A small sound-art studio is opening a sound and light installation in a gallery. It needs the piece that visitors play it from: a lit control pedestal that stands alone in a dark room. Up to three people at once, children and wheelchair users among them, shape the sound with a joystick, three faders and five knobs. The body must glow evenly on all sides, in colours that follow the sound. The joystick's grip must be easy to find in the dark. The pedestal should wake when somebody steps up to it.

One is needed a year. It must be in visitors' hands on opening day, and later changes will be made to that same unit.

It works indoors in ordinary dust; drinks stay outside. The venue brings one floor cable, 7 mm thick, with 24 V DC and an RS-485 pair to the sound computer. It will set M10 anchors and socket-head screws in its concrete floor where we ask. The floor fixing must not show, and nobody may be able to step on the cable's plug. An attendant must reach the wiring of the controls with hand tools.

| Need | Target or limit |
|---|---|
| Playing surface above floor | 550 to 700 mm |
| Overall height | 750 mm at most |
| Width | 340 mm at most |
| Mass, carried by one person | 15 kg at most |
| Supply | 24 V DC, 62 W at the peaks |
| Visitor leaning on the top, anywhere | 300 N down |
| Palm on the joystick | 300 N down |
| Knock on the joystick, pedestal anchored | 150 N sideways |
| Push at the top edge, not yet anchored | 20 N without tipping |
| Joystick | eight directions, self-centring, 6 N at most |
| Surfaces within reach, room at 35 °C | 55 °C at most |
| Wakes for a visitor | within 1 m, from any side |

The designer's answer:

The knock settles the stance. With the grip about 660 mm up, 150 N sideways turns the pedestal over with 150 × 0.66 = 99 N m. Even with feet at the full 340 mm width, weight alone would have to be 99 / (9.81 × 0.17) = 59 kg, against 15 allowed. So the anchors take the knock, and weight only has to cover the 20 N push while the pedestal stands loose.

**What carries the console**

I want an opal tube between a black base and a black console. The tube could carry the console, but then the light would need a second structure inside, and the load would pass through a cemented seam. The strips need a support and a heat sink anyway, so I make that the column: an aluminium tube of 100 x 2, 516 long, on the axis. It throws no shadow, because the light starts on its outside. The opal tube only floats in grooves. Posts out by the opal wall would show as dark bars.

Three M6 rods on an 84 circle clamp the core between a steel ballast plate and the console floor, at 1400 N each. On a full seat the core's ends stay shut up to 4200 × (0.100² + 0.096²) / (8 × 0.100) = 101 N m. At the foot, a slot for the cable takes 18 mm of that seat, which leaves about 87 N m in the worst direction. The knock brings 150 × 0.6285 = 94 N m there, so one edge lifts before the rods pull it shut again. Before release their pull must rise to at least 1400 × 94 / 87 = 1513 N each, plus the scatter of tightening. The rod nuts have to be tightened with care. The rods are aluminium. Steel ones stretch only 0.17 mm at this load, and a core 40 K warmer would add 0.23 mm, which about doubles their pull.

The ballast is 15 mm steel, 289 across and about 6 kg after its openings. Six rubber pads reach out to radius 147. With 12 kg in all, the pedestal tips from about 28 N at the top edge.

The ballast has three keyholes for the M10 screws. The pedestal is set down over the heads and turned 14°, so that each head lies over a seat 4 deep. With the top off, a long 8 mm key goes down through holes in the console floor and the deck. At 5 N m each screw clamps with 5 / (0.2 × 0.010) = 2.5 kN, and the knock lifts one with 0.3 kN at most. Nothing shows outside.

**Light without dots**

Eight addressable strips of 7.5 W stand round the core. Their LEDs are 16.7 mm apart along the strip and 84 mm from the opal wall, five times that pitch. Strips on the tube itself would show every LED.

The tube is 3 mm opal acrylic, rolled hot to 284. For one piece, rolling over a simple form gives me the diameter without a mould; the price is a cemented seam, turned toward the back. The tube grows 491 × 0.00007 × 30 = 1.0 mm in 30 K. A foam cushion at each end, squeezed from 6 to 4 mm, takes that up.

Sixty watts all day would be too hot, so the controller holds the mean to 35 W. Over 0.32 m² of core, inside and out, at about 5 W/m²K, that is 22 K above the air round it. Air comes in between the feet, rises in the core and leaves through the shadow gap at the back. I expect 61 °C at most on the core in a 35 °C room. Behind the software stands a bimetal cut-out that opens at 70 °C. The printed rings that centre the core are ASA for the same reason.

**Three people at one round top**

Faders in a row would serve one person. I set them at 120°, 84 from the centre, so each visitor has one in front. The faders' bodies then reach 99 from the axis, which fits a ring with a 200 bore. Three knobs sit inside one fader and two inside another. The joystick is in the middle, where all three reach it.

The top is a black acrylic panel of 230 on an aluminium subplate, both 3 mm, in a plywood ring 300 across. The ring stands on six posts. Six set screws, hidden in a 6 mm shadow gap, hold it. One post is 10° out of step, so the top goes on one way only.

A lean of 300 N at the rim puts 45 N m into the 3 mm console floor. That gives about 115 MPa with the direct load, and the rim sinks about 1 mm. The aluminium yields near 190 MPa. The rods' pull bends the same floor and isn't in that sum yet.

**A joystick that glows**

A complete bought joystick is quick, but its opaque body gives no light at the grip. I build one from clear parts round a bought bubble ball. A copolyester pivot rocks in a polycarbonate body, and an acrylic sleeve runs up to the ball. Eight LEDs sit in a pocket under the pivot. Of their 120 lm I expect only about 2 to reach the ball, so this has to be judged in the dark.

Four lever microswitches give eight directions, and a square acetal gate stops the stick at 10°. Centring comes from a flanged seat that tips on its rim against a spring. The spring is set at 8 mm × 1.6 N/mm = 12.8 N, which gives 12.8 × 9 / 58.5 = 2 N at the ball as it leaves the centre and about 3 N at the stop. Friction and switches bring it to an estimated 3 to 4.5 N.

The knock bends the 5.94 mm stem with 150 × 58.5 / 20.6 = 430 MPa. Soft 420 stainless would stay bent, so the shaft is hardened, to a yield above 1000 MPa, and then ground.

**Making one**

With one a year, nothing may need a mould. Flat parts are laser-cut, and round wooden ones routed from plywood. The two black walls are 3 mm bending plywood glued round routed formers; a stack of 18 mm rings would need four layers for the 64 mm base alone, with every joint to fill. Posts and the round parts of the stick are turned, and the joystick's body is milled. Faders, potentiometers, switches, infrared sensors, strips and connectors are bought.

**Cable and wiring**

The floor cable plugs into a keyed four-pole socket, set so deep in a bay of the base that the plug ends 2.5 mm inside the wall's face. About 20 mm is free on each side of its ring for a finger. The power board gives each half of the strip chain its own 1.6 A fuse; the load is 30 / 24 = 1.25 A. It sits on a hatch and comes out from below, so a blown fuse means taking the pedestal off its floor screws. One harness runs up inside the core, with four loose turns, to the controller under the subplate.

**Assembly and service**

Feet, foot ring and ballast come first, then the base shell and the socket. The rods go in, the wired core is lowered over them, and the hatch is fitted. Deck and opal tube follow. The console shell with its floor goes over the rods, and three nuts close the column. The top is built on the bench and set on last. For service, six set screws and two plugs free it with every control still mounted.

**Check against the brief**

- Playing surface: met, 612 mm.
- Overall height: met, 676 mm.
- Width: met, 300 mm.
- Mass: met by estimate, 12 kg; to be weighed.
- Supply: 24 V met; 62 W not shown. Strips and 5 V rail take 8 × 7.5 + 5 × 0.4 = 62 W before the converter's loss, so the controller must cap the strips' peak below 60 W.
- Lean of 300 N: not shown yet. The rim is the worst place on the ring, and the console floor must be worked out there with the rods' raised pull before release. Full weight on a single fader or knob is to be tested.
- Palm on the joystick: met by calculation. The shaft's shoulder presses the pivot with 300 / 15.9 = 19 MPa, and copolyester yields near 45. The subplate, on its ledge, bends with at most 150 × 64 × 6 / (150 × 3²) = 43 MPa, against 190.
- Knock of 150 N: to be tested, anchored. The shaft holds by calculation, but the core's foot lifts a little at one edge until the rods pull harder.
- Push before anchoring: met, about 28 N.
- Joystick: eight directions met; self-centring, by 2 N at the ball less friction, and 4.5 N at most are estimates, to be tested.
- Surface temperature: I expect the tube under 50 °C; to be tested.
- Even glow, and a grip that is easy to find: to be judged lit. The seam may show as a faint line.
- Waking: to be tested. One ultrasonic ranger would miss whoever comes from behind, so four passive infrared sensors look out from the console, 90° apart and each 100° wide. The strip left blind between two of them is 2 × 148.5 × sin 45° = 210 mm wide at the wall. At 1 m it is 210 − 2 × 1044 × tan 5° = 27 mm, far less than a child's body. Their white lenses show in the black wall, and at their shortest setting, about 3 m, they also wake the pedestal for people who only pass. The lenses stand only 1 mm out of the wall, so the edges of their openings may narrow the 100°; at 90° the blind strip would stay 210 mm wide at any distance, and the openings would need a bevel. Their width as mounted and their range are to be tested, also at 35 °C, where a warm body stands out least.
- Hidden fixing, protected plug and access with hand tools: met.
- Colours that follow the sound: wired for; the controller's software isn't shown yet and has to be proved with the sound computer.
- Opening day and later changes: top and hatch unscrew for changes; deliveries and tests have still to be planned against the date.

Dust is kept out only by felts under the fader slots and a loose washer round the stick. A spilt drink would get in.

design.py (build123d, millimetres) builds the pieces and their assembly, and ends with product, the parts list, where each made piece names the folder of its shop programs. Its other words: bodies: what moves as one, the first standing still; joins: how the copies of a body hold; joints: a tree, each at 0 in the pose drawn; holds_by: the pair that keeps a setting, or hand, or load; flexible: thin and springy; stops: copies that meet at the end of a range; followers: pushed along until they touch; springs: their two ends; cables: drawn only; order: each copy with the way it comes from, and how far; show: about six seconds of the product at work; carries: the load of its use; yearly: how many are made in a year; spec: the ratings, loads, sizes and flows of such a product; drives: what moves each axis. Part 1 of 3:

FILE: design.py
"""Lit control pedestal of a sound installation: a glowing tube between a ballasted base and a console with a joystick, three faders and five knobs."""
import math

from build123d import *


UP, DOWN = (Align.CENTER, Align.CENTER, Align.MIN), (Align.CENTER, Align.CENTER, Align.MAX)
FRONT, BLUE, RED, REAR = -90, 30, 150, 90  # bearings of the three control groups and of the cable

# ---- Outside
TOP = 610  # floor to the top ring's face
RING_D, RING_RIM, SHADOW_GAP = 300, 6, 6
WALL_D, CONSOLE_WALL_H, BASE_WALL_H = 297, 52, 64
FLOOR_GAP = 3  # under the base wall
TUBE_D = 284
PANEL_D, PANEL_T, PANEL_PROUD, PANEL_HOLE = 230, 3, 2, 20
EYE_D, EYE_DROP, SENSORS = 24, 32, (-45, 45, 135, 225)  # the infrared sensors' openings: below the top, and their bearings, clear of the console posts
FADER_R, KNOB_R = 84, 68
FADERS = ((FRONT, -24), (BLUE, -23), (RED, -15))  # bearing, and the cap's setting from mid-travel
BLUE_PITCH, RED_PITCH = 18, 25
KNOBS = (*((BLUE, k * BLUE_PITCH) for k in (-1, 0, 1)), *((RED, k * RED_PITCH / 2) for k in (-1, 1)))
SLOT_L, SLOT_W = 66, 2.2
CAP_L, CAP_W, CAP_TOP_L, CAP_TOP_W, CAP_H, CAP_DIP, CAP_LIFT, CAP_LINE = 19.5, 9.6, 17, 8.4, 10.5, 1.4, 2, 0.6
KNOB_D, KNOB_TOP_D, KNOB_H, KNOB_LIFT, KNOB_FLUTES = 11, 10, 12, 3.5, 12
KNOB_CAP_D, KNOB_CAP_T, KNOB_SEAT_D, KNOB_SEAT = 9.5, 1, 8, 0.8
BALL_D, BALL_RISE, BALL_FLAT = 35, 46.5, 16.5  # its centre above the panel, its flat below the centre
BUBBLES, BUBBLE_D, BUBBLE_SHELLS = (80, 46, 18), 1.7, (14.5, 11, 7)
SLEEVE_D, DUST_D, DUST_T = 11, 34, 1.5

# ---- Shells: bending plywood glued round routed formers
WALL_T, SEAM, SEAM_GAP, GLUE = 3, 120, 0.1, 0.1
FORMER_D, FORMER_BORE = WALL_D - 2 * WALL_T - 2 * GLUE, 220
GROOVE_FORMER_T, TOP_FORMER_T, TOP_FORMER_BORE, TOP_FORMER_SUNK = 18, 6, 267, 1
GROOVE_D, GROOVE_W, GROOVE_DEPTH = TUBE_D + 2, 5, 10
TUBE_WALL, CUSHION_T, CUSHION_SQUEEZE, CUSHION_PLAY = 3, 6, 2, 0.25  # the foam is squeezed by a third
POST_R, POST_D, TENON_D, TENON_L, LEAD = 122, 16, 12, 14, 0.5
PIN_D, PIN_L, POST_TAP, POST_DRILL = 10, 13, 11, 14  # the console posts' pins in the top ring, and their M4
POST_BEARINGS, CONSOLE_CLOCK = (0, 60, 120, 180, 240, 310), 30  # the odd post lets the top go on one way only
RING_T, RING_NECK_D, RING_BORE, PLAY = 18, 285, 200, 0.2
RING_VENTS, RING_VENT_W, RING_VENT_H = (60, 120), 20, 10  # warm air leaves through the shadow gap at the back
TOP_SCREW_L, TOP_SCREW_HOLE, PIN_GROOVE_D, PIN_GROOVE_W = 16, 3.2, 7, 3.2  # M3 set screws, sunk in the shadow gap, bear in the pins' grooves
NUT_R, NUT_SLOT_L, NUT_SLOT_W, M3_FLATS, M3_NUT_T = 136, 9, 2.6, 5.5, 2.4  # their nuts, by the outer face
PLATE_T, DECK_D, DECK_BORE, DECK_PLAY = 3, 264, 124, 1.5  # the wood round the plates may swell and shrink
SUB_D, SUB_SCREW_R, WOOD_PILOT, WOOD_DEPTH = PANEL_D - 2 * DECK_PLAY, 109, 2, 10
PANEL_PLAY = 0.75  # the acrylic grows 0.16 a side in 20 K
PANEL_STUDS, PANEL_STUD_R, PANEL_STUD_CLOCK, PANEL_STUD_HOLE, PANEL_STUD_NOTCH = 6, 107, 20, 4, 13
PANEL_STUD_L, PANEL_STUD_HEAD, WASHER_T = 20, 12, 0.5
FELT_L, FELT_W, FELT_T = 70, 7, 2
M3_CLEAR, M4_CLEAR, M6_CLEAR, M3_SINK, WOOD_SINK = 3.4, 4.5, 6.6, 6.8, 6.2

# ---- Base and light core
BALLAST_D, BALLAST_T, BALLAST_VENT = 289, 15, 36
TRIM_D, TRIM_R, TRIMS = 50, 88, (270, 350)  # holes that balance the hatch's window and the inlet's bay
ANCHORS, ANCHOR_R = (55, 200, 320), 97  # bearings of the site's three floor screws, ISO 4762 M10x40 in drop-in anchors, clear of hatch and bay
ANCHOR_HEAD, ANCHOR_SLOT, ANCHOR_TURN, ANCHOR_SEAT_D, ANCHOR_SEAT = 20, 12, 14, 18, 4  # their keyholes, each with a sunk seat for the head at its end
KEY_HOLE, HOLE_PLUG_D, HOLE_PLUG_T, HOLE_PLUG_L, HOLE_PLUG_BARB = 16, 20, 1.5, 9, 0.35  # a long 8 mm key reaches them through console floor and deck
HARNESS_SLOT_W, HARNESS_SLOT_END = 18, 76
FOOT_RING_T, FOOT_RING_BORE = 12, 250
FEET, FOOT_R, FOOT_W, FOOT_ARC = 6, 147, 20, 40  # the feet reach out under the wall
CORE_D, CORE_WALL = 100, 2
RODS, ROD_R, ROD_CLOCK, ROD_L, ROD_SUNK = 3, 42, 30, 542, 14
HUB_H, HUB_BORE, HUB_BOSS, HUB_FUNNEL, HUB_SCREW_R = 16, 86, 14, 1.2, 41
STRIPS, STRIP_L, STRIP_W, STRIP_T, STRIP_Z, LEDS, LED_SIDE, LED_H = 8, 500, 12, 3.4, 42, 30, 5, 1.6
TIE_W, TIE_T, TIE_AFTER = 4.8, 1.3, (2, 8, 15, 22, 28)  # each tie lies after that LED
CUT_OUT_L, CUT_OUT_W, CUT_OUT_BEARING = 20, 7.5, 185  # between two strips, under the fourth tie
INLET_Y, INLET_Z, INLET_ARC = 106, 35, 26  # the plug lies wholly in a bay of the base, behind a window of the wall
INLET_L, INLET_H, INLET_T, INLET_WING, INLET_BEND, INLET_PLAY = 64, 33, 2, 38, 2, 0.5  # the plate that lines the bay leaves 20 for a finger on each side of the ring
INLET_SCREWS, INLET_TAP, INLET_DRILL, INLET_NOTCH_W, INLET_NOTCH_L = 40, 10, 13, 22, 10
GX_THREAD, GX_HOLE, GX_BORE, GX_RING, GX_FRONT, GX_BACK, GX_CUP, GX_PIN, GX_PIN_R, GX_PLUG_END = 16, 16.2, 13.2, 19, 11.5, 7.5, 4.5, 1.5, 3.8, 40  # GX16-4
HARNESS_Y, GROMMET_HOLE = 30, 20
FLOOR_VENT_D, FLOOR_VENT_R, FLOOR_VENTS = 18, 28, (210, 330)
STANDOFF_HOLE, STUD_HOLE = 4.2, 4  # M3 clinch standoff, M4 clinch stud
HATCH_L, HATCH_W, HATCH_SCREWS, WINDOW_PLAY, HATCH_CORNER = 110, 52, 98, 3, 4  # the power board comes out below

# ---- Joystick: heights from the pivot's centre
TILT, PIVOT_DROP = 10, 12
PIVOT_D, PIVOT_FLAT, CUP_D = 17.9, 7, 18
STICK_PLATE_L, STICK_PLATE_W, STICK_PLATE_T, STICK_PLATE_HOLE = 95, 53, 2, 16.2  # arcade mounting plate
STUD_X, STUD_Y, BODY_SCREW_X, BODY_SCREW_Y, HEAD_ROOM = 40, 84, 44, 52, 7  # hole patterns
BODY_SIDE, BODY_T, BODY_CORNER, BODY_THROAT, BODY_POCKET_D, BODY_POCKET = 64, 20, 6, 12, 44, 6
BODY_TAP, BODY_DRILL = 8.5, 10.5
SHAFT_D, STEM_D, STEM_BORE, SLEEVE_BORE, SHAFT_END = 7.5, 5.94, 6, 7.6, -43
DRIVER_SLOT_W, DRIVER_SLOT_DEPTH = 1.2, 2  # a screwdriver holds the shaft while the ball is tightened
BALL_THREAD, THREAD_L, RELIEF_D, RELIEF_W = 6, 10, 4.6, 2  # M6 ball top
CLIP_GROOVE_D, CLIP_GROOVE_W, CLIP_T = 5, 0.75, 0.7  # DIN 6799 size 5
SEAT_D, SEAT_T, SEAT_HUB_D, SEAT_L = 18, 2, 9, 9.5
SPRING_D, SPRING_WIRE, SPRING_COILS, SPRING_L, SPRING_FREE = 11.5, 0.9, 3.5, 12, 20  # 1.6 N/mm, 3 to 4.5 N at the ball
ACTUATOR_D, ACTUATOR_L, ACTUATOR_CUP_L, ACTUATOR_BORE, ACTUATOR_DEPTH = 16, 22, 10, 12.5, 8
DUST_BORE = 12.2  # loose enough to lie flat with the stick in a corner
SWITCH_L, SWITCH_W, SWITCH_T, SWITCH_HOLES = 27.8, 15.9, 10.3, ((-11.1, 5.15), (11.1, -5.15))  # V3 microswitch
SWITCH_HINGE, SWITCH_LEVER, SWITCH_SLOPE, SWITCH_SWING, SWITCH_PLUNGER = (-11.5, 8.2), 26, 6.9, 6.8, 6.3
SWITCH_PINS, SWITCH_PIN_HOLE = ((16.4, -5), (16.4, 0), (16.4, 5)), 1.3  # common, normally open, normally closed
SWITCH_AT = (-9.5, -21.5)  # the first of the pinwheel
SPACER_L, GATE_T, GATE_CORNER = 3, 4, 3

# ---- Bought controls
GRIP = 0.06  # by which caps, knobs and plugs are tight
FADER_TRAVEL, FADER_L, FADER_W, FADER_H, FADER_HOLES = 60, 88, 9, 7, 80
LEVER_W, LEVER_T, LEVER_H, FADER_PINS, FADER_PIN_L = 4, 1.2, 15, (-36, 32.5, 36.5), 3.5
POT_D, POT_DEPTH, POT_BUSH, POT_BUSH_L, POT_SHAFT, POT_L, POT_FLAT, POT_FLAT_L, POT_TURN = 16.5, 8.5, 7, 9, 6, 20, 4.5, 10, 300
POT_HOLE, POT_TAB, POT_TAB_HOLE, POT_LUG, POT_REACH, POT_LUG_Z = 7.5, 7.8, 3, 5, 17.5, -3.55
SENSOR_W, SENSOR_H, SENSOR_HOLES, SENSOR_HOLE, LENS_D, LENS_L, LENS_ROUND = 32, 24, 28, 2, 23, 14, 8  # HC-SR501
PAD_Y, PAD_PITCH = 10, 2.54  # HC-SR501: along its lower edge
SENSOR_Y = 135.5  # the lenses end 1 outside the wall, and 0.5 inside the top ring's edge
HOLDER_W, HOLDER_PILOT, HOLDER_DEPTH = 40, 1.4, 6

# ---- Boards; a socket is (poles, x, y, turn), by the middle of its pins
BOARD_T, BOARD_HOLE, BOARD_CORNER, BOARD_INSET, SHORT_STANDOFF, LONG_STANDOFF = 1.6, 3.2, 3, 4, 10, 20
XH_PITCH, XH_PIN_HOLE, XH_MATED = 2.5, 0.95, 9.8  # JST XH
VH_PITCH, VH_PIN, VH_PIN_HOLE, VH_BASE, VH_MATED = 3.96, 1.14, 1.7, 3.2, 16.5  # JST VH
POWER_L, POWER_W, POWER_R, POWER = 76, 42, 82, 140
POWER_SOCKETS = {"harness": (5, -18, 15, 0), "feed in": (3, 24, -3, 90), "feed end": (3, 24, -14.5, 90)}
VH_SOCKETS = {"supply": (4, -31, 0, 90), "cut-out": (2, -18, -12, 0)}
FUSES, FUSE_PITCH, FUSE_PEG = ((5, -3), (5, -14.5)), 22.5, 2.7  # 5 x 20 fuse holders
CONTROLLER_L, CONTROLLER_W, CONTROLLER_Y, CONTROLLER_HOLE_X, CONTROLLER_HOLE_Y = 90, 50, 74, 28, (-21, 17)  # it hangs under the subplate, parts down
CONTROLLER_SOCKETS = {
    "white fader": (3, -10.5, -7, 0), "blue fader": (3, -37, -7, 0), "red fader": (3, 38.5, -19, 0),
    "knob 1": (3, -38.5, -19, 0), "knob 2": (3, -18, -19, 0), "knob 3": (3, -6, -19, 0), "knob 4": (3, 6, -19, 0), "knob 5": (3, 18, -19, 0),
    "harness": (5, 4, -7, 0), "sensors": (3, -23.5, -7, 0), "joystick": (6, 23, -7, 0)}
STICK_BOARD_TAB, STICK_BOARD_WINDOW, STICK_SOCKET = 12, 26, (6, -38.5, 0, 90)
HALO_D, HALO_BORE, HALO_LEDS, HALO_R = 43, 26, 8, 15.5  # a ring of LEDs in the body's pocket
STACKER, STACKER_L, STACKER_PITCH, STACKER_PIN, STACKER_HOLE = (9.4, -16.2), 13, 2.54, 0.64, 1  # it stands on two of these, between the switches

# ---- Heights that follow
PANEL_TOP = TOP + PANEL_PROUD
SUB_Z = PANEL_TOP - PANEL_T - PLATE_T  # the subplate's underside
WALL_TOP = TOP - RING_RIM - SHADOW_GAP
CONSOLE_Z = WALL_TOP - CONSOLE_WALL_H
BASE_TOP = FLOOR_GAP + BASE_WALL_H
BALLAST_Z = FLOOR_GAP + FOOT_RING_T
BALLAST_TOP, HATCH_Z = BALLAST_Z + BALLAST_T, BALLAST_Z - PLATE_T
BASE_POST_H, CONSOLE_POST_H = BASE_TOP - GROOVE_FORMER_T - BALLAST_TOP, TOP - RING_T - CONSOLE_Z - GROOVE_FORMER_T
TOP_SCREW_DROP = RING_RIM + SHADOW_GAP / 2
TUBE_Z = BASE_TOP - GROOVE_DEPTH + CUSHION_T - CUSHION_SQUEEZE
TUBE_L = CONSOLE_Z - BASE_TOP + 2 * (BASE_TOP - TUBE_Z)
CORE_L = CONSOLE_Z - BALLAST_TOP
TIE_Z = [STRIP_Z + k * STRIP_L / LEDS for k in TIE_AFTER]
EYE_Z = TOP - EYE_DROP
INLET_MID = BALLAST_Z + INLET_H / 2
PIVOT_Z = PANEL_TOP - PIVOT_DROP
BODY_TOP = SUB_Z - STICK_PLATE_T - PIVOT_Z
BODY_LOW = BODY_TOP - BODY_T
SEAT_TOP = BODY_LOW + BODY_POCKET
ACTUATOR_TOP = SEAT_TOP - SEAT_T - SPRING_L + ACTUATOR_DEPTH
CLIP_TOP = ACTUATOR_TOP - ACTUATOR_L
SHOULDER = PIVOT_DROP + BALL_RISE - BALL_FLAT
STICK_BOARD_Z = BODY_LOW - SWITCH_T - BOARD_T
GATE_Z = STICK_BOARD_Z - SPACER_L - GATE_T
NOSE_ROOT, NOSE_L = ACTUATOR_CUP_L - ACTUATOR_TOP, ACTUATOR_L - ACTUATOR_CUP_L
NOSE_D = ACTUATOR_D - 2 * NOSE_L * math.tan(math.radians(TILT))
GATE_WINDOW = round(ACTUATOR_D * math.cos(math.radians(TILT)) + 2 * NOSE_ROOT * math.sin(math.radians(TILT)), 1) + 0.1


def facing(bearing):
    """The frame of whatever faces outward at that bearing: its -y points out, its x runs round."""
    return Rot(0, 0, bearing - FRONT)


def ring_of(count, radius, z=0, clock=0):
    return [Rot(0, 0, clock + k * 360 / count) * Pos(radius, 0, z) for k in range(count)]


def corners(length, width):
    return [Pos(x * length / 2, y * width / 2) for x in (-1, 1) for y in (-1, 1)]


def board_holes(length, width):
    return corners(length - 2 * BOARD_INSET, width - 2 * BOARD_INSET)


def row(count, pitch):
    return [Pos((k - (count - 1) / 2) * pitch, 0) for k in range(count)]


def on_board(socket):
    return Pos(socket[1], socket[2], BOARD_T) * Rot(0, 0, socket[3])


def pins_of(socket, pitch=XH_PITCH):
    return [on_board(socket) * pin for pin in row(socket[0], pitch)]


FLIP = Rot(180, 0, 0)
POSTS, CONSOLE_BEARINGS = len(POST_BEARINGS), [CONSOLE_CLOCK - a for a in POST_BEARINGS]  # the console's former is the base's, upside down
POST_AT, CONSOLE_POST_AT = [Rot(0, 0, a) * Pos(POST_R, 0) for a in POST_BEARINGS], [Rot(0, 0, a) * Pos(POST_R, 0) for a in CONSOLE_BEARINGS]
FOOT_AT, ROD_AT, HUB_SCREW_AT = ring_of(FEET, 0), ring_of(RODS, ROD_R, clock=ROD_CLOCK), ring_of(2, HUB_SCREW_R)
SUB_SCREW_AT, PANEL_STUD_AT = ring_of(POSTS, SUB_SCREW_R, clock=CONSOLE_CLOCK), ring_of(PANEL_STUDS, PANEL_STUD_R, clock=PANEL_STUD_CLOCK)
ANCHOR_AT, SENSOR_SCREW_AT = [Rot(0, 0, a) * Pos(ANCHOR_R, 0) for a in ANCHORS], row(2, SENSOR_HOLES)
FLOOR_VENT_AT = [Rot(0, 0, a) * Pos(FLOOR_VENT_R, 0) for a in FLOOR_VENTS]
FADER_AT = [facing(bearing) * Pos(0, -FADER_R) for bearing, _ in FADERS]
FADER_SCREW_AT = [place * hole for place in FADER_AT for hole in row(2, FADER_HOLES)]
POT_AT = [facing(bearing) * Pos(x, -KNOB_R) * Rot(0, 0, 180) for bearing, x in KNOBS]
POT_TAB_AT = [place * Pos(POT_TAB, 0) for place in POT_AT]
STUD_AT, BODY_SCREW_AT = corners(STUD_X, STUD_Y), corners(BODY_SCREW_X, BODY_SCREW_Y)
SWITCH_PLACES = [Rot(0, 0, 90 * k) * Pos(*SWITCH_AT) for k in range(4)]
SWITCH_SCREW_AT = [place * Pos(*hole) for place in SWITCH_PLACES for hole in SWITCH_HOLES]
POWER_AT, CONTROLLER_AT = facing(POWER) * Pos(0, -POWER_R), Pos(0, CONTROLLER_Y)
POWER_SCREW_AT, HATCH_SCREW_AT = [POWER_AT * hole for hole in board_holes(POWER_L, POWER_W)], [POWER_AT * hole for hole in row(2, HATCH_SCREWS)]
TOP_SCREW_AT = [Rot(0, 0, a) * Pos(RING_NECK_D / 2, 0, -TOP_SCREW_DROP) * Rot(0, 90, 0) for a in CONSOLE_BEARINGS]
CONTROLLER_HOLES = [Pos(side * CONTROLLER_HOLE_X, y) for side in (-1, 1) for y in CONTROLLER_HOLE_Y]
CONTROLLER_SCREW_AT = [CONTROLLER_AT * hole for hole in CONTROLLER_HOLES]
INLET_AT = Pos(0, INLET_Y, INLET_Z) * Rot(-90, 0, 0)
INLET_HOLES = [Pos(0, INLET_Z - BALLAST_Z - BALLAST_T / 2) * hole for hole in row(2, INLET_SCREWS)]
INLET_TAP_AT = [Pos(0, 0, -BALLAST_Z) * INLET_AT * hole for hole in INLET_HOLES]
GX_PIN_AT = ring_of(4, GX_PIN_R, clock=45)
STACKER_AT = [Rot(0, 0, a) * Pos(*STACKER) * Rot(0, 0, 90) for a in (0, 180)]
STACKER_PIN_AT = [place * pin for place in STACKER_AT for pin in row(2, STACKER_PITCH)]


# ================================================================ Shells

def make_top_ring():
    """Its face on z = 0: rim, neck behind the shadow gap, and a hub that stands on the posts. It lifts off with all the controls."""
    neck, ledge = -RING_RIM - SHADOW_GAP, SUB_Z - TOP
    with BuildPart() as ring:
        Cylinder(RING_NECK_D / 2, -neck, align=DOWN)
        Cylinder(RING_D / 2, RING_RIM, align=DOWN)
        Cylinder(TOP_FORMER_BORE / 2 - DECK_PLAY, RING_T, align=DOWN)
        chamfer(ring.edges().group_by(Axis.Z)[0], 2 * LEAD)
        chamfer(ring.edges().group_by(Axis.Z)[-1], LEAD)
        Hole(RING_BORE / 2)
        Cylinder(PANEL_D / 2 + PANEL_PLAY, -ledge, align=DOWN, mode=Mode.SUBTRACT)  # rebate for subplate and panel
        with Locations(*PANEL_STUD_AT):
            Hole(PANEL_STUD_HOLE / 2)
        with Locations(*[Pos(0, 0, ledge) * p for p in SUB_SCREW_AT]):
            Cylinder(WOOD_PILOT / 2, WOOD_DEPTH, align=DOWN, mode=Mode.SUBTRACT)
        with Locations(*[Pos(0, 0, -RING_T) * p for p in CONSOLE_POST_AT]):
            Cylinder(PIN_D / 2 + PLAY, PIN_L + LEAD, align=UP, mode=Mode.SUBTRACT)
        with Locations(*TOP_SCREW_AT):
            Cylinder(TOP_SCREW_HOLE / 2, RING_NECK_D / 2 - POST_R, align=DOWN, mode=Mode.SUBTRACT)
        with BuildSketch(Plane.XY.offset(neck)):  # slots for the nuts
            with Locations(*[Rot(0, 0, a) * Pos(NUT_R - NUT_SLOT_W / 2, 0) for a in CONSOLE_BEARINGS]):
                RectangleRounded(NUT_SLOT_W, NUT_SLOT_L, 1)
        extrude(amount=(SHADOW_GAP + M3_FLATS) / 2, mode=Mode.SUBTRACT)
        with Locations(*[Rot(0, 0, a) * Pos(RING_D / 3, 0, -RING_T) for a in RING_VENTS]):
            Box(RING_D / 2, RING_VENT_W, RING_VENT_H, align=UP, mode=Mode.SUBTRACT)
    return ring.part


def make_control_panel():
    """Lies in the top ring's rebate, held on the subplate by six studs that are bonded under its edge."""
    with BuildPart() as panel:
        with BuildSketch():
            Circle(PANEL_D / 2)
            Circle(PANEL_HOLE / 2, mode=Mode.SUBTRACT)
            with Locations(*FADER_AT):
                SlotOverall(SLOT_L, SLOT_W, mode=Mode.SUBTRACT)
            with Locations(*POT_AT):
                Circle(POT_HOLE / 2, mode=Mode.SUBTRACT)
        extrude(amount=PANEL_T)
    return panel.part


def make_subplate():
    with BuildPart() as plate:
        with BuildSketch():
            Circle(SUB_D / 2)
            Circle(PANEL_HOLE / 2, mode=Mode.SUBTRACT)
            with Locations(*FADER_AT):
                RectangleRounded(FELT_L, FELT_W, 1, mode=Mode.SUBTRACT)
            with Locations(*[p * Pos(PANEL_STUD_NOTCH / 2, 0) for p in PANEL_STUD_AT]):
                SlotOverall(2 * PANEL_STUD_NOTCH, PANEL_STUD_NOTCH, mode=Mode.SUBTRACT)
            for places, d in ((POT_AT, POT_HOLE), (POT_TAB_AT, POT_TAB_HOLE), (BODY_SCREW_AT, HEAD_ROOM), (STUD_AT, STUD_HOLE), (CONTROLLER_SCREW_AT, STANDOFF_HOLE)):
                with Locations(*places):
                    Circle(d / 2, mode=Mode.SUBTRACT)
        extrude(amount=PLATE_T)
        for places, sink in ((FADER_SCREW_AT, M3_SINK), (SUB_SCREW_AT, WOOD_SINK)):
            with Locations(*[Pos(0, 0, PLATE_T) * p for p in places]):
                CounterSinkHole(M3_CLEAR / 2, sink / 2, counter_sink_angle=90)
    return plate.part


def make_fader_felt():
    """Self-adhesive, on the fader's cover in the subplate's window; it keeps dust out and light in."""
    with BuildPart() as felt:
        with BuildSketch():
            RectangleRounded(FELT_L - PLAY, FELT_W - PLAY, 1)
            SlotOverall(SLOT_L, LEVER_T + 0.3, mode=Mode.SUBTRACT)
        extrude(amount=FELT_T)
    return felt.part


def rolled(d, thickness, height):
    """A sheet rolled to a ring, with its butt seam at the back."""
    with BuildPart() as ring:
        with BuildSketch():
            Circle(d / 2)
            Circle(d / 2 - thickness, mode=Mode.SUBTRACT)
            with PolarLocations(d / 2, 1, SEAM):
                Rectangle(4 * thickness, SEAM_GAP, mode=Mode.SUBTRACT)
        extrude(amount=height)
    return ring.part


EYE_AT = [facing(a) * Pos(0, -WALL_D / 2, EYE_Z - CONSOLE_Z) * Rot(90, 0, 0) for a in SENSORS]
WINDOW_Z, WINDOW_H = INLET_MID - FLOOR_GAP, INLET_H + 2


def make_console_wall():
    with BuildPart() as wall:
        add(rolled(WALL_D, WALL_T, CONSOLE_WALL_H))
        with Locations(*EYE_AT):
            Cylinder(EYE_D / 2, 4 * WALL_T, mode=Mode.SUBTRACT)
    return wall.part


def make_base_wall():
    with BuildPart() as wall:
        add(rolled(WALL_D, WALL_T, BASE_WALL_H))
        with BuildSketch(Plane.XZ.rotated((0, 0, REAR - INLET_ARC / 2))):  # window for the inlet
            with Locations((WALL_D / 2, WINDOW_Z)):
                Rectangle(4 * WALL_T, WINDOW_H)
        revolve(axis=Axis.Z, revolution_arc=INLET_ARC, mode=Mode.SUBTRACT)
    return wall.part


def make_groove_former():
    """One in the base, one upside down in the console; the grooved face on z = 0."""
    with BuildPart() as former:
        Cylinder(FORMER_D / 2, GROOVE_FORMER_T, align=DOWN)
        Hole(FORMER_BORE / 2)
        Cylinder(DECK_D / 2 + DECK_PLAY, PLATE_T, align=DOWN, mode=Mode.SUBTRACT)  # rebate for the deck or the floor
        with BuildSketch():  # the tube's groove
            Circle(GROOVE_D / 2)
            Circle(GROOVE_D / 2 - GROOVE_W, mode=Mode.SUBTRACT)
        extrude(amount=-GROOVE_DEPTH, mode=Mode.SUBTRACT)
        with Locations(*POST_AT):
            Hole(TENON_D / 2)
    return former.part


def make_top_former():
    """Keeps the console wall's upper edge round."""
    with BuildPart() as former:
        Cylinder(FORMER_D / 2, TOP_FORMER_T, align=DOWN)
        Hole(TOP_FORMER_BORE / 2)
    return former.part


def make_foot_ring():
    """Keeps the base wall round; the ballast lies on it, straight over the feet."""
    with BuildPart() as ring:
        Cylinder(FORMER_D / 2, FOOT_RING_T, align=DOWN)
        Hole(FOOT_RING_BORE / 2)
    return ring.part


def make_foot():
    """A rubber pad under the foot ring; the air comes in between the pads."""
    with BuildPart() as foot:
        with BuildSketch(Plane.XZ):
            with Locations((FOOT_R, 0)):
                Rectangle(FOOT_W, FLOOR_GAP, align=(Align.MAX, Align.MIN))
        revolve(axis=Axis.Z, revolution_arc=FOOT_ARC)
    return foot.part


def make_console_post():
    """Its lower shoulder on z = 0. The groove takes the top's set screw, however the post is turned."""
    with BuildPart() as post:
        Cylinder(POST_D / 2, CONSOLE_POST_H, align=UP)
        Cylinder(PIN_D / 2, CONSOLE_POST_H + PIN_L, align=UP)
        Cylinder((TENON_D - GLUE) / 2, TENON_L, align=DOWN)
        ends = post.edges().filter_by(GeomType.CIRCLE).group_by(Axis.Z)
        chamfer(ends[0] + ends[-1], LEAD)
        with Locations((0, 0, -TENON_L)):
            Cylinder(2, POST_TAP, align=UP, mode=Mode.SUBTRACT)  # M4
            Cylinder(1.65, POST_DRILL, align=UP, mode=Mode.SUBTRACT)
        with BuildSketch(Plane.XZ):
            with Locations((PIN_GROOVE_D / 2, CONSOLE_POST_H + RING_T - TOP_SCREW_DROP)):
                Rectangle(PIN_D, PIN_GROOVE_W, align=(Align.MIN, Align.CENTER))
        revolve(axis=Axis.Z, mode=Mode.SUBTRACT)
    return post.part


def make_base_post():
    """A spacer between ballast and former, with its tenon above."""
    with BuildPart() as post:
        Cylinder(POST_D / 2, BASE_POST_H, align=UP)
        Cylinder((TENON_D - GLUE) / 2, BASE_POST_H + TENON_L, align=UP)
        chamfer(post.edges().group_by(Axis.Z)[-1], LEAD)
        Hole(M4_CLEAR / 2)
    return post.part


def make_console_floor():
    with BuildPart() as floor:
        with BuildSketch():
            Circle(DECK_D / 2)
            for places, d in ((CONSOLE_POST_AT, M4_CLEAR), (ROD_AT, M6_CLEAR), (FLOOR_VENT_AT, FLOOR_VENT_D), (HUB_SCREW_AT, 4), ([Pos(0, HARNESS_Y)], GROMMET_HOLE), (ANCHOR_AT, KEY_HOLE)):
                with Locations(*places):
                    Circle(d / 2, mode=Mode.SUBTRACT)
        extrude(amount=PLATE_T)
    return floor.part


def make_base_deck():
    """White floor of the light room; its bore passes over strips and ties, and three holes lead the key onto the floor screws."""
    with BuildPart() as deck:
        with BuildSketch():
            Circle(DECK_D / 2)
            Circle(DECK_BORE / 2, mode=Mode.SUBTRACT)
            for places, d in ((POST_AT, M4_CLEAR), (ANCHOR_AT, KEY_HOLE)):
                with Locations(*places):
                    Circle(d / 2, mode=Mode.SUBTRACT)
        extrude(amount=PLATE_T)
    return deck.part


def make_ballast():
    """Carries core, rods and inlet. It is set down over the three floor screws, with 31 free under their heads, and turned to the keyholes' ends.
    With the top lifted off they are then tightened from above, to 5 N m: each clamps with 2.5 kN, and its head sinks into a seat that bars the turn back."""
    with BuildPart() as ballast:
        with BuildSketch():
            Circle(BALLAST_D / 2)
            with Locations((0, INLET_Y)):  # the inlet's bay, and room for the socket
                RectangleRounded(INLET_L + 2 * INLET_PLAY, BALLAST_D, HATCH_CORNER, align=(Align.CENTER, Align.MIN), mode=Mode.SUBTRACT)
                RectangleRounded(INLET_NOTCH_W, 2 * INLET_NOTCH_L, HATCH_CORNER, mode=Mode.SUBTRACT)
            Circle(BALLAST_VENT / 2, mode=Mode.SUBTRACT)  # air inlet of the core
            with Locations((0, HARNESS_SLOT_END / 2)):  # the harness dips under the core here
                SlotOverall(HARNESS_SLOT_END, HARNESS_SLOT_W, rotation=90, mode=Mode.SUBTRACT)
            with Locations(POWER_AT):
                RectangleRounded(POWER_L + 2 * WINDOW_PLAY, POWER_W + 2 * WINDOW_PLAY, HATCH_CORNER, mode=Mode.SUBTRACT)
            with BuildLine(mode=Mode.PRIVATE) as turn:
                CenterArc((0, 0), ANCHOR_R, -ANCHOR_TURN, ANCHOR_TURN)
            with Locations(*[Rot(0, 0, a) for a in ANCHORS]):
                SlotArc(turn.edge(), ANCHOR_SLOT, mode=Mode.SUBTRACT)
            for places, d in (([Rot(0, 0, -ANCHOR_TURN) * p for p in ANCHOR_AT], ANCHOR_HEAD), ([Rot(0, 0, a) * Pos(TRIM_R, 0) for a in TRIMS], TRIM_D),
                              (ROD_AT, 6), (POST_AT + HATCH_SCREW_AT + HUB_SCREW_AT, 4)):
                with Locations(*places):
                    Circle(d / 2, mode=Mode.SUBTRACT)
        extrude(amount=BALLAST_T)
        with Locations(*[Pos(0, 0, BALLAST_T) * p for p in ANCHOR_AT]):
            Cylinder(ANCHOR_SEAT_D / 2, ANCHOR_SEAT, align=DOWN, mode=Mode.SUBTRACT)
        with Locations(*INLET_TAP_AT):
            Cylinder(2, INLET_TAP, align=DOWN, mode=Mode.SUBTRACT)  # M4
            Cylinder(1.65, INLET_DRILL, align=DOWN, mode=Mode.SUBTRACT)
    return ballast.part


def make_inlet_plate():
    """Holds the socket so deep in the base that no foot reaches the plug. Its wings close the bay's sides, and stand on the foot ring against a pull on the cable."""
    with BuildPart() as plate:
        with BuildSketch(Plane.XZ.offset(INLET_MID - INLET_Z)):
            RectangleRounded(INLET_L, 2 * INLET_WING, INLET_BEND + INLET_T, align=(Align.CENTER, Align.MIN))
            with Locations((0, INLET_T)):
                RectangleRounded(INLET_L - 2 * INLET_T, 2 * INLET_WING, INLET_BEND, align=(Align.CENTER, Align.MIN), mode=Mode.SUBTRACT)
            Rectangle(2 * INLET_L, 2 * INLET_WING, mode=Mode.INTERSECT)
        extrude(amount=INLET_H / 2, both=True)
        fillet(plate.edges().filter_by(Axis.X).group_by(Axis.Z)[-1], BOARD_CORNER)
        Hole(GX_HOLE / 2)
        with Locations(*INLET_HOLES):
            Hole(M4_CLEAR / 2)
    return plate.part


def make_hatch():
    """Carries the power board; two screws bring its fuses and plugs out through the ballast."""
    with BuildPart() as hatch:
        with BuildSketch():
            RectangleRounded(HATCH_L, HATCH_W, HATCH_CORNER)
            for places, d in ((row(2, HATCH_SCREWS), M4_CLEAR), (board_holes(POWER_L, POWER_W), STANDOFF_HOLE)):
                with Locations(*places):
                    Circle(d / 2, mode=Mode.SUBTRACT)
        extrude(amount=PLATE_T)
    return hatch.part


# ================================================================ Light

def tube(d, bore, length):
    with BuildPart() as part:
        Cylinder(d / 2, length, align=UP)
        Hole(bore / 2)
    return part.part


def make_diffuser_tube():
    """Opal sheet, rolled hot over a form and cemented at its seam."""
    return rolled(TUBE_D, TUBE_WALL, TUBE_L)


def make_tube_cushion():
    return tube(GROOVE_D - 2 * CUSHION_PLAY, GROOVE_D - 2 * GROOVE_W + 2 * CUSHION_PLAY, CUSHION_T)


def make_light_core():
    return tube(CORE_D, CORE_D - 2 * CORE_WALL, CORE_L)


def make_centring_ring():
    """Screwed to ballast or console floor, it centres an end of the core and funnels the rods; it bears none of their load."""
    with BuildPart() as ring:
        Cylinder(CORE_D / 2 - CORE_WALL - PLAY, HUB_H, align=UP)
        chamfer(ring.edges().group_by(Axis.Z)[-1], LEAD)
        with BuildSketch() as window:
            Circle(HUB_BORE / 2)
            with Locations(*[p * Pos(HUB_BOSS / 2, 0) for p in ROD_AT + HUB_SCREW_AT]):
                SlotOverall(2 * HUB_BOSS, HUB_BOSS, mode=Mode.SUBTRACT)
        extrude(window.sketch, amount=HUB_H, mode=Mode.SUBTRACT)
        with Locations(*[Pos(0, 0, HUB_H) * p for p in ROD_AT]):
            CounterSinkHole(M6_CLEAR / 2, M6_CLEAR / 2 + HUB_FUNNEL, counter_sink_angle=60)
        with Locations(*HUB_SCREW_AT):
            Hole(M4_CLEAR / 2)
    return ring.part


def on_core(width, length):
    """A flat part as it lies on the core, on the +x side."""
    with BuildPart() as part:
        with BuildSketch():
            Circle(CORE_D / 2 + STRIP_T)
            Circle(CORE_D / 2, mode=Mode.SUBTRACT)
            Rectangle(CORE_D, width, align=(Align.MIN, Align.CENTER), mode=Mode.INTERSECT)
        extrude(amount=length)
    return part.part


def make_cut_out():
    return on_core(CUT_OUT_W, CUT_OUT_L)


def make_led_strip():
    with BuildPart() as strip:
        add(on_core(STRIP_W, STRIP_L))
        with Locations(*[(CORE_D / 2 + STRIP_T, 0, (k + 0.5) * STRIP_L / LEDS) for k in range(LEDS)]):
            Box(2 * LED_H, LED_SIDE, LED_SIDE)
    return strip.part


def make_strip_tie():
    r = CORE_D / 2 + STRIP_T
    with BuildPart() as tie:
        Cylinder(r + TIE_T, TIE_W)
        with Locations((r + 2.8, 0)):  # the ratchet head
            Box(5.6, 8, 7.9)
        Hole(r)
    return tie.part


# ================================================================ Joystick

def make_joystick_plate():
    """Hangs on the subplate's studs; its bore keeps the pivot in its cup."""
    with BuildPart() as plate:
        with BuildSketch():
            RectangleRounded(STICK_PLATE_W, STICK_PLATE_L, BOARD_CORNER)
            for places, d in (([Pos(0, 0)], STICK_PLATE_HOLE), (STUD_AT, M4_CLEAR), (BODY_SCREW_AT, M3_CLEAR)):
                with Locations(*places):
                    Circle(d / 2, mode=Mode.SUBTRACT)
        extrude(amount=STICK_PLATE_T)
    return plate.part


def make_joystick_body():
    """Clear, so that the LED board shines through it and the pivot; the cup's centre is the origin."""
    with BuildPart() as body:
        with BuildSketch(Plane.XY.offset(BODY_LOW)):
            RectangleRounded(BODY_SIDE, BODY_SIDE, BODY_CORNER)
        extrude(amount=BODY_T)
        with BuildSketch(Plane.XZ):  # cup with its lead-in
            with BuildLine():
                Polyline((0, -CUP_D / 2), (0, BODY_TOP), (CUP_D / 2 + LEAD, BODY_TOP), (CUP_D / 2, BODY_TOP - LEAD), (CUP_D / 2, 0))
                RadiusArc((CUP_D / 2, 0), (0, -CUP_D / 2), CUP_D / 2)
            make_face()
        revolve(axis=Axis.Z, mode=Mode.SUBTRACT)
        Hole(BODY_THROAT / 2)
        with Locations((0, 0, BODY_LOW)):  # the spring seat rocks on this pocket's floor, and the LED board lies round it
            Cylinder(BODY_POCKET_D / 2, BODY_POCKET, align=UP, mode=Mode.SUBTRACT)
        with Locations(*[Pos(0, 0, BODY_TOP) * p for p in BODY_SCREW_AT], *[Pos(0, 0, BODY_LOW) * p * FLIP for p in SWITCH_SCREW_AT]):
            Cylinder(1.5, BODY_TAP, align=DOWN, mode=Mode.SUBTRACT)  # M3
            Cylinder(1.25, BODY_DRILL, align=DOWN, mode=Mode.SUBTRACT)
    return body.part


def make_joystick_shaft():
    tip, stem, thread = SHOULDER + THREAD_L, STEM_D / 2, BALL_THREAD / 2
    with BuildPart() as shaft:
        with BuildSketch(Plane.XZ):
            Polygon((0, SHAFT_END), (stem - LEAD, SHAFT_END), (stem, SHAFT_END + LEAD), (stem, PIVOT_FLAT), (SHAFT_D / 2, PIVOT_FLAT), (SHAFT_D / 2, SHOULDER),
                    (thread, SHOULDER), (thread, tip - 0.7), (thread - 0.7, tip), (0, tip), align=None)
            for z, width, d in ((CLIP_TOP - CLIP_GROOVE_W, CLIP_GROOVE_W, CLIP_GROOVE_D), (SHOULDER, RELIEF_W, RELIEF_D)):
                with Locations((d / 2, z)):
                    Rectangle(SHAFT_D, width, align=(Align.MIN, Align.MIN), mode=Mode.SUBTRACT)
        revolve(axis=Axis.Z)
        with Locations((0, 0, SHAFT_END)):
            Box(SHAFT_D, DRIVER_SLOT_W, DRIVER_SLOT_DEPTH, align=UP, mode=Mode.SUBTRACT)
    return shaft.part


def make_pivot():
    """Runs in silicone grease, which doesn't craze it or its cup."""
    with BuildPart() as pivot:
        Sphere(PIVOT_D / 2)
        Cylinder(PIVOT_D, 2 * PIVOT_FLAT, mode=Mode.INTERSECT)
        Hole(STEM_BORE / 2)
    return pivot.part


def make_light_sleeve():
    """Leads the light from the pivot into the ball."""
    return tube(SLEEVE_D, SLEEVE_BORE, SHOULDER - PIVOT_FLAT)


def make_spring_seat():
    """Its flat face, on z = 0, tips on the body and so centres the stick. Bore and face run in the pivot's grease."""
    with BuildPart() as seat:
        Cylinder(SEAT_D / 2, SEAT_T, align=DOWN)
        Cylinder(SEAT_HUB_D / 2, SEAT_L, align=DOWN)
        chamfer(seat.edges().group_by(Axis.Z)[0], LEAD)
        Hole(STEM_BORE / 2)
    return seat.part


def make_centring_spring():
    return tube(SPRING_D, SPRING_D - 2 * SPRING_WIRE, SPRING_L)


def make_actuator():
    """Its cup holds the spring and works the levers; its nose tapers by the stick's tilt, and so meets the gate over the whole thickness."""
    with BuildPart() as actuator:
        Cylinder(ACTUATOR_D / 2, ACTUATOR_CUP_L, align=DOWN)
        with Locations((0, 0, -ACTUATOR_CUP_L)):
            Cone(NOSE_D / 2, ACTUATOR_D / 2, NOSE_L, align=DOWN)
        Cylinder(ACTUATOR_BORE / 2, ACTUATOR_DEPTH, align=DOWN, mode=Mode.SUBTRACT)
        Hole(STEM_BORE / 2)
    return actuator.part


def make_gate():
    with BuildPart() as gate:
        with BuildSketch():
            RectangleRounded(BODY_SIDE, BODY_SIDE, BODY_CORNER)
            RectangleRounded(GATE_WINDOW, GATE_WINDOW, GATE_CORNER, mode=Mode.SUBTRACT)
            with Locations(*SWITCH_SCREW_AT):
                Circle(BOARD_HOLE / 2, mode=Mode.SUBTRACT)
        extrude(amount=GATE_T)
    return gate.part


def make_dust_washer():
    return tube(DUST_D, DUST_BORE, DUST_T)


def make_bubble_ball():
    depth, spots = THREAD_L + 2, []
    for count, r in zip(BUBBLES, BUBBLE_SHELLS):  # cast-in bubbles, clear of the thread
        for k in range(count):
            z, turn = r * (1 - (2 * k + 1) / count), k * math.pi * (3 - math.sqrt(5)) + r
            out = math.sqrt(r * r - z * z)
            if out > BALL_THREAD or z > depth - BALL_FLAT + BUBBLE_D:
                spots.append((out * math.cos(turn), out * math.sin(turn), z))
    with BuildPart() as ball:
        Sphere(BALL_D / 2)
        split(bisect_by=Plane.XY.offset(-BALL_FLAT))
        with Locations((0, 0, -BALL_FLAT)):
            Cylinder(BALL_THREAD / 2, depth, align=UP, mode=Mode.SUBTRACT)
        with Locations(*spots):
            Sphere(BUBBLE_D / 2, mode=Mode.SUBTRACT)
    return ball.part


def make_microswitch():
    mid = SWITCH_T / 2
    with BuildPart() as body:
        with BuildSketch():
            RectangleRounded(SWITCH_L, SWITCH_W, 1)
            with Locations(*SWITCH_HOLES):
                Circle(1.55, mode=Mode.SUBTRACT)
        extrude(amount=SWITCH_T)
        with Locations(*[(*SWITCH_HINGE, z) for z in (1.2, SWITCH_T - 1.2)]):  # ears that hold the lever's pin
            Box(3, 2, 2.4)
        with Locations((*SWITCH_HINGE, mid)):
            Cylinder(0.8, SWITCH_T - 2, mode=Mode.SUBTRACT)
        with Locations(Location((SWITCH_PLUNGER, SWITCH_W / 2, mid), (90, 0, 0))):
            Cylinder(2, 12, mode=Mode.SUBTRACT)
        with Locations(*[(x + 0.4, y, mid) for x, y in SWITCH_PINS]):  # terminals, bent down into the board
            Box(3.5, 0.6, 0.8, align=(Align.MAX, Align.CENTER, Align.MAX))
            Box(0.8, 0.6, mid + BOARD_T + 1.2, align=(Align.MAX, Align.CENTER, Align.MAX))
    return body.part


def make_switch_lever():
    with BuildPart() as lever:
        with Locations(Location((*SWITCH_HINGE, SWITCH_T / 2), (0, 0, SWITCH_SLOPE))):
            Cylinder(0.7, SWITCH_T - 2.2)  # the pin that it swings on
            with Locations((SWITCH_LEVER / 2, 0.65)):
                Box(SWITCH_LEVER, 0.5, 4.4)
        with Locations(Location((SWITCH_PLUNGER, 10.85, SWITCH_T / 2), (90, 0, 0))):
            Cylinder(1.5, 4, align=UP)  # the plunger, which goes down with the lever
    return lever.part


# ================================================================ Faders, knobs and sensors

def make_fader():
    run = FADER_TRAVEL + LEVER_W
    with BuildPart() as body:
        Box(FADER_L, FADER_W, 1, align=DOWN)  # the steel cover
        Box(FADER_HOLES - 4, FADER_W, FADER_H, align=DOWN)
        with Locations((0, 0, -1)):
            Box(run + 5, FADER_W - 2, FADER_H - 2.6, align=DOWN, mode=Mode.SUBTRACT)  # the slider's room, whose ends stop it
        Box(run + 1, LEVER_T + 0.6, 4, mode=Mode.SUBTRACT)
        with Locations(*row(2, FADER_HOLES)):
            Cylinder(1.5, 3, mode=Mode.SUBTRACT)  # M3
        with Locations(*[(x, 0, -FADER_H) for x in FADER_PINS]):
            Box(0.8, 0.4, FADER_PIN_L, align=DOWN)
    return body.part


def make_fader_slider():
    with BuildPart() as slider:
        with Locations((-FADER_TRAVEL / 2, 0, -FADER_H / 2)):
            Box(LEVER_W + 4, FADER_W - 2.2, 2.4, align=UP)  # carries the wipers
            Box(LEVER_W, LEVER_T, LEVER_H + FADER_H / 2, align=UP)
        chamfer(slider.edges().group_by(Axis.Z)[-1], 0.3)
    return slider.part


def make_fader_cap():
    r = (CAP_TOP_L ** 2 / 4 + CAP_DIP ** 2) / (2 * CAP_DIP)
    with BuildPart() as cap:
        with BuildSketch():
            Rectangle(CAP_L, CAP_W)
        with BuildSketch(Plane.XY.offset(CAP_H)):
            Rectangle(CAP_TOP_L, CAP_TOP_W)
        loft(ruled=True)
        with BuildSketch(Plane.XZ):  # the finger's hollow and the index line
            with Locations((0, CAP_H - CAP_DIP + r)):
                Circle(r - 0.2)
            with Locations((0, CAP_H - CAP_DIP)):
                Rectangle(CAP_LINE, 2 * CAP_LINE)
        extrude(amount=CAP_W, both=True, mode=Mode.SUBTRACT)
        Box(LEVER_W - GRIP, LEVER_T - GRIP, LEVER_H - PLATE_T - PANEL_T - CAP_LIFT, align=UP, mode=Mode.SUBTRACT)
    return cap.part


def make_potentiometer():
    with BuildPart() as body:
        Cylinder(POT_D / 2, POT_DEPTH, align=DOWN)
        fillet(body.edges().sort_by(Axis.Z)[0], 0.8)
        with Locations((0, 2.5 - POT_REACH / 2, -2.6)):  # the track's board, with the lugs riveted on
            Box(3 * POT_LUG - 1, POT_REACH - 5, 1.4)
        with Locations(*[p * Pos(0, -POT_REACH / 2, POT_LUG_Z) for p in row(3, POT_LUG)]):
            Box(2.2, POT_REACH, 0.5)
        Cylinder(POT_BUSH / 2, POT_BUSH_L, align=UP)
        chamfer(body.edges().sort_by(Axis.Z)[-1], 0.3)
        with Locations((POT_TAB, 0, 0.5)):  # locating tab
            Box(0.9, 2.4, 2)
        with Locations((0, 0, -1.5)):
            Cylinder(POT_SHAFT / 2 + 0.06, POT_BUSH_L + 2, align=UP, mode=Mode.SUBTRACT)
    return body.part


def make_pot_shaft():
    with BuildPart() as shaft:
        with Locations((0, 0, POT_L)):
            Cylinder(POT_SHAFT / 2, POT_L + 1.4, align=DOWN)
        chamfer(shaft.edges().sort_by(Axis.Z)[-1], LEAD)
        with Locations((0, POT_FLAT, POT_L)):
            Box(POT_SHAFT, POT_SHAFT, POT_FLAT_L, align=DOWN, mode=Mode.SUBTRACT)
    return shaft.part


def make_pot_nut():
    with BuildPart() as nut:
        Cylinder(5.8, 0.5, align=UP)  # its washer
        with BuildSketch(Plane.XY.offset(0.5)):
            RegularPolygon(5, 6, major_radius=False)
        extrude(amount=2)
        Hole(POT_BUSH / 2)
    return nut.part

def make_knob():
    """Push-on knob for a 6 mm D shaft; it is sold without its cap."""
    shaft_top = POT_L - PLATE_T - PANEL_T - KNOB_LIFT
    with BuildPart() as knob:
        Cone(KNOB_D / 2, KNOB_TOP_D / 2, KNOB_H, align=UP)
        with BuildSketch(Plane.XY.offset(KNOB_H)):
            with PolarLocations(KNOB_D / 2, KNOB_FLUTES, 180 / KNOB_FLUTES):
                Circle(0.7)
        extrude(amount=-0.7 * KNOB_H, mode=Mode.SUBTRACT)
        Cylinder(POT_SHAFT / 2, shaft_top - POT_FLAT_L, align=UP, mode=Mode.SUBTRACT)
        with BuildSketch():
            Circle((POT_SHAFT - GRIP) / 2)
            with Locations((0, POT_FLAT)):
                Rectangle(POT_SHAFT, POT_SHAFT, mode=Mode.SUBTRACT)
        extrude(amount=KNOB_H, mode=Mode.SUBTRACT)
        with Locations((0, 0, KNOB_H)):
            Cylinder(KNOB_SEAT_D / 2, KNOB_SEAT, align=DOWN, mode=Mode.SUBTRACT)
    return knob.part


def make_knob_cap():
    """Closes the knob's bore."""
    with BuildPart() as cap:
        Cylinder(KNOB_CAP_D / 2, KNOB_CAP_T, align=UP)
        fillet(cap.edges().group_by(Axis.Z)[-1], 0.4)
        Cylinder((KNOB_SEAT_D + GRIP) / 2, KNOB_SEAT, align=DOWN)
    return cap.part


def make_sensor():
    """HC-SR501, the board's front face on z = 0; its lens points down. Its header is taken out, and the leads are soldered into the same three holes."""
    with BuildPart() as sensor:
        with BuildSketch():
            RectangleRounded(SENSOR_W, SENSOR_H, 1)
            with Locations(*SENSOR_SCREW_AT):
                Circle(SENSOR_HOLE / 2, mode=Mode.SUBTRACT)
        extrude(amount=BOARD_T)
        Cylinder(LENS_D / 2, LENS_L, align=DOWN)
        fillet(sensor.edges().group_by(Axis.Z)[0], LENS_ROUND)
        with Locations((0, -5, BOARD_T)):
            Box(20, 10, 9, align=UP)  # its chip and capacitors
    return sensor.part


def make_sensor_holder():
    """Takes an HC-SR501; its square window also passes a lens with a square foot. Glued between the formers, against the wall; the sensor's seat on z = 0, the wall below."""
    height = CONSOLE_WALL_H - GROOVE_FORMER_T - TOP_FORMER_T - TOP_FORMER_SUNK
    rise = EYE_Z - CONSOLE_Z - GROOVE_FORMER_T - height / 2
    with BuildPart() as holder:
        with BuildSketch(Plane.XZ.offset(-rise)):
            with Locations((0, SENSOR_Y)):
                Circle(FORMER_D / 2)
            Rectangle(HOLDER_W, SENSOR_Y, align=(Align.CENTER, Align.MAX), mode=Mode.INTERSECT)
        extrude(amount=height / 2, both=True)
        Box(LENS_D + 2 * PLAY, LENS_D + 2 * PLAY, 2 * LENS_L, mode=Mode.SUBTRACT)
        with Locations(*SENSOR_SCREW_AT):
            Cylinder(HOLDER_PILOT / 2, HOLDER_DEPTH, align=DOWN, mode=Mode.SUBTRACT)
    return holder.part


# ================================================================ Boards and connectors

def make_power_board():
    with BuildPart() as board:
        with BuildSketch():
            RectangleRounded(POWER_L, POWER_W, BOARD_CORNER)
            with Locations(*board_holes(POWER_L, POWER_W)):
                Circle(BOARD_HOLE / 2, mode=Mode.SUBTRACT)
            with Locations(*FUSES):
                Circle(FUSE_PEG / 2, mode=Mode.SUBTRACT)
        extrude(amount=BOARD_T)
        with Locations(*[pin for socket in POWER_SOCKETS.values() for pin in pins_of(socket)]):
            Hole(XH_PIN_HOLE / 2)
        with Locations(*[pin for socket in VH_SOCKETS.values() for pin in pins_of(socket, VH_PITCH)]):
            Hole(VH_PIN_HOLE / 2)
    return board.part


def make_controller_board():
    with BuildPart() as board:
        with BuildSketch():
            RectangleRounded(CONTROLLER_L, CONTROLLER_W, BOARD_CORNER)
            with Locations(*CONTROLLER_HOLES):
                Circle(BOARD_HOLE / 2, mode=Mode.SUBTRACT)
        extrude(amount=BOARD_T)
        with Locations(*[pin for socket in CONTROLLER_SOCKETS.values() for pin in pins_of(socket)]):
            Hole(XH_PIN_HOLE / 2)
    return board.part


def make_joystick_board():
    with BuildPart() as board:
        with BuildSketch():
            with Locations((-STICK_BOARD_TAB / 2, 0)):
                RectangleRounded(BODY_SIDE + STICK_BOARD_TAB, BODY_SIDE, BODY_CORNER)
            RectangleRounded(STICK_BOARD_WINDOW, STICK_BOARD_WINDOW, BOARD_CORNER, mode=Mode.SUBTRACT)
            with Locations(*SWITCH_SCREW_AT):
                Circle(BOARD_HOLE / 2, mode=Mode.SUBTRACT)
            with Locations(*[place * Pos(*pin) for place in SWITCH_PLACES for pin in SWITCH_PINS]):
                Circle(SWITCH_PIN_HOLE / 2, mode=Mode.SUBTRACT)
            with Locations(*STACKER_PIN_AT):
                Circle(STACKER_HOLE / 2, mode=Mode.SUBTRACT)
        extrude(amount=BOARD_T)
        with Locations(*pins_of(STICK_SOCKET)):
            Hole(XH_PIN_HOLE / 2)
    return board.part


def make_led_board():
    """Holds its LEDs close under the pivot: of their 120 lm, about 2 go up the sleeve, 150 cd/m2 on the ball."""
    with BuildPart() as board:
        with BuildSketch():
            Circle(HALO_D / 2)
            Circle(HALO_BORE / 2, mode=Mode.SUBTRACT)
            with Locations(*STACKER_PIN_AT):
                Circle(STACKER_HOLE / 2, mode=Mode.SUBTRACT)
        extrude(amount=BOARD_T)
    return board.part


def make_stacker():
    """Its insulator sets the distance between the boards."""
    with BuildPart() as stacker:
        Box(2 * STACKER_PITCH, STACKER_PITCH, STACKER_L, align=UP)
        with Locations(*row(2, STACKER_PITCH)):
            Box(STACKER_PIN, STACKER_PIN, STACKER_L, align=UP, mode=Mode.SUBTRACT)
    return stacker.part


def make_stacker_pin():
    with BuildPart() as pin:
        with Locations((0, 0, STACKER_L / 2)):
            Box(STACKER_PIN, STACKER_PIN, STACKER_L + 2 * BOARD_T + 2)
    return pin.part


def plug_outline(poles, tight=0.0):
    """JST XH housing, with the two ribs that key it."""
    span = (poles - 1) * XH_PITCH
    with BuildSketch() as outline:
        with Locations((0, -0.5)):
            Rectangle(span + 3.3 + tight, 4.1 + tight)
        with Locations(*[p * Pos(0, 1.7) for p in row(2, span)]):
            Rectangle(1, 0.5)
    return outline.sketch


def make_socket(poles):
    with BuildPart() as socket:
        with Locations((0, -0.5)):
            Box((poles - 1) * XH_PITCH + 4.9, 5.75, 7, align=UP)
        extrude(Pos(0, 0, 2) * plug_outline(poles), amount=5, mode=Mode.SUBTRACT)
        with Locations(*[p * Pos(0, 0, -3.4) for p in row(poles, XH_PITCH)]):
            Box(0.64, 0.64, 10, align=UP)
    return socket.part


def make_plug(poles):
    with BuildPart() as plug:
        extrude(Pos(0, 0, 2) * plug_outline(poles, GRIP), amount=XH_MATED - 2)
        with Locations((0, -0.5, XH_MATED)):  # the rim that the fingers pull
            Box((poles - 1) * XH_PITCH + 4.8, 5.7, 0.8, align=DOWN)
        with Locations(*row(poles, XH_PITCH)):
            Box(0.64, 0.64, 7, align=UP, mode=Mode.SUBTRACT)
    return plug.part


def make_vh_socket(poles):
    with BuildPart() as socket:
        with Locations((0, -1.4)):
            Box(poles * VH_PITCH, 6.8, VH_BASE, align=UP)
        with Locations((0, 2.85)):  # the wall that keys the plug and takes its latch
            Box(poles * VH_PITCH - 2.4, 1.7, 9.4, align=UP)
        with Locations(*[p * Pos(0, 0, -3.7) for p in row(poles, VH_PITCH)]):
            Box(VH_PIN, VH_PIN, 14.6, align=UP)
    return socket.part


def make_vh_plug(poles):
    with BuildPart() as plug:
        with Locations((0, -1.45, VH_BASE)):
            Box(poles * VH_PITCH, 6.7, VH_MATED - VH_BASE, align=UP)
        with Locations((0, 1.9, 11)):  # the latch
            Box(5, 3, 1.5, align=(Align.CENTER, Align.MIN, Align.MIN))
        with Locations((0, 4.4, 6)):
            Box(5, 1, 9, align=UP)
        with Locations(*row(poles, VH_PITCH)):
            Box(VH_PIN - GRIP, VH_PIN - GRIP, 12, align=UP, mode=Mode.SUBTRACT)
    return plug.part


def make_inlet_socket():
    """The plate's back lies on its flange, z = 0."""
    with BuildPart() as socket:
        with Locations((0, 0, -GX_BACK)):
            Cylinder(GX_THREAD / 2, GX_BACK + GX_FRONT, align=UP)
        chamfer(socket.edges().group_by(Axis.Z)[-1], 0.4)
        Cylinder(GX_RING / 2, 2.5, align=DOWN)
        with Locations((0, 0, 1)):
            Cylinder(GX_BORE / 2, GX_FRONT, align=UP, mode=Mode.SUBTRACT)
            with Locations((0, GX_BORE / 2)):  # the slot for the plug's key
                Box(2.2, 1.2, GX_FRONT, align=UP, mode=Mode.SUBTRACT)
        with Locations(*[p * Pos(0, 0, GX_FRONT - 2) for p in GX_PIN_AT]):
            Cylinder(GX_PIN / 2, GX_FRONT - 2 + GX_BACK + GX_CUP, align=DOWN)
    return socket.part


def make_inlet_nut():
    with BuildPart() as nut:
        with BuildSketch():
            RegularPolygon(9, 6, major_radius=False)
            Circle(GX_THREAD / 2, mode=Mode.SUBTRACT)
        extrude(amount=2)
    return nut.part


def make_inlet_plug():
    """As it sits in the socket: sleeve, fluted ring, body and cable clamp."""
    sleeve, thread, ring, body, neck = GX_BORE / 2 - 0.15, GX_THREAD / 2, GX_RING / 2, 8.5, 5.5
    with BuildPart() as plug:
        with BuildSketch(Plane.XZ):
            Polygon((0, 1), (sleeve, 1), (sleeve, 13), (thread, 13), (thread, 4.5), (ring, 4.5), (ring, 15), (body, 15), (body, 29), (neck, 32), (neck, GX_PLUG_END), (0, GX_PLUG_END), align=None)
        revolve(axis=Axis.Z)
        with PolarLocations(ring, 30):
            Box(0.7, 0.8, 16, align=UP, mode=Mode.SUBTRACT)
        with Locations((0, sleeve - 0.2, 1)):  # the key
            Box(1.8, 0.9, GX_FRONT - 1, align=UP)
        with Locations((0, 0, GX_PLUG_END - 3.5)):
            Box(2 * body, 5, 5)
        with Locations(*GX_PIN_AT):
            Cylinder(GX_PIN / 2, GX_FRONT, align=UP, mode=Mode.SUBTRACT)
    return plug.part
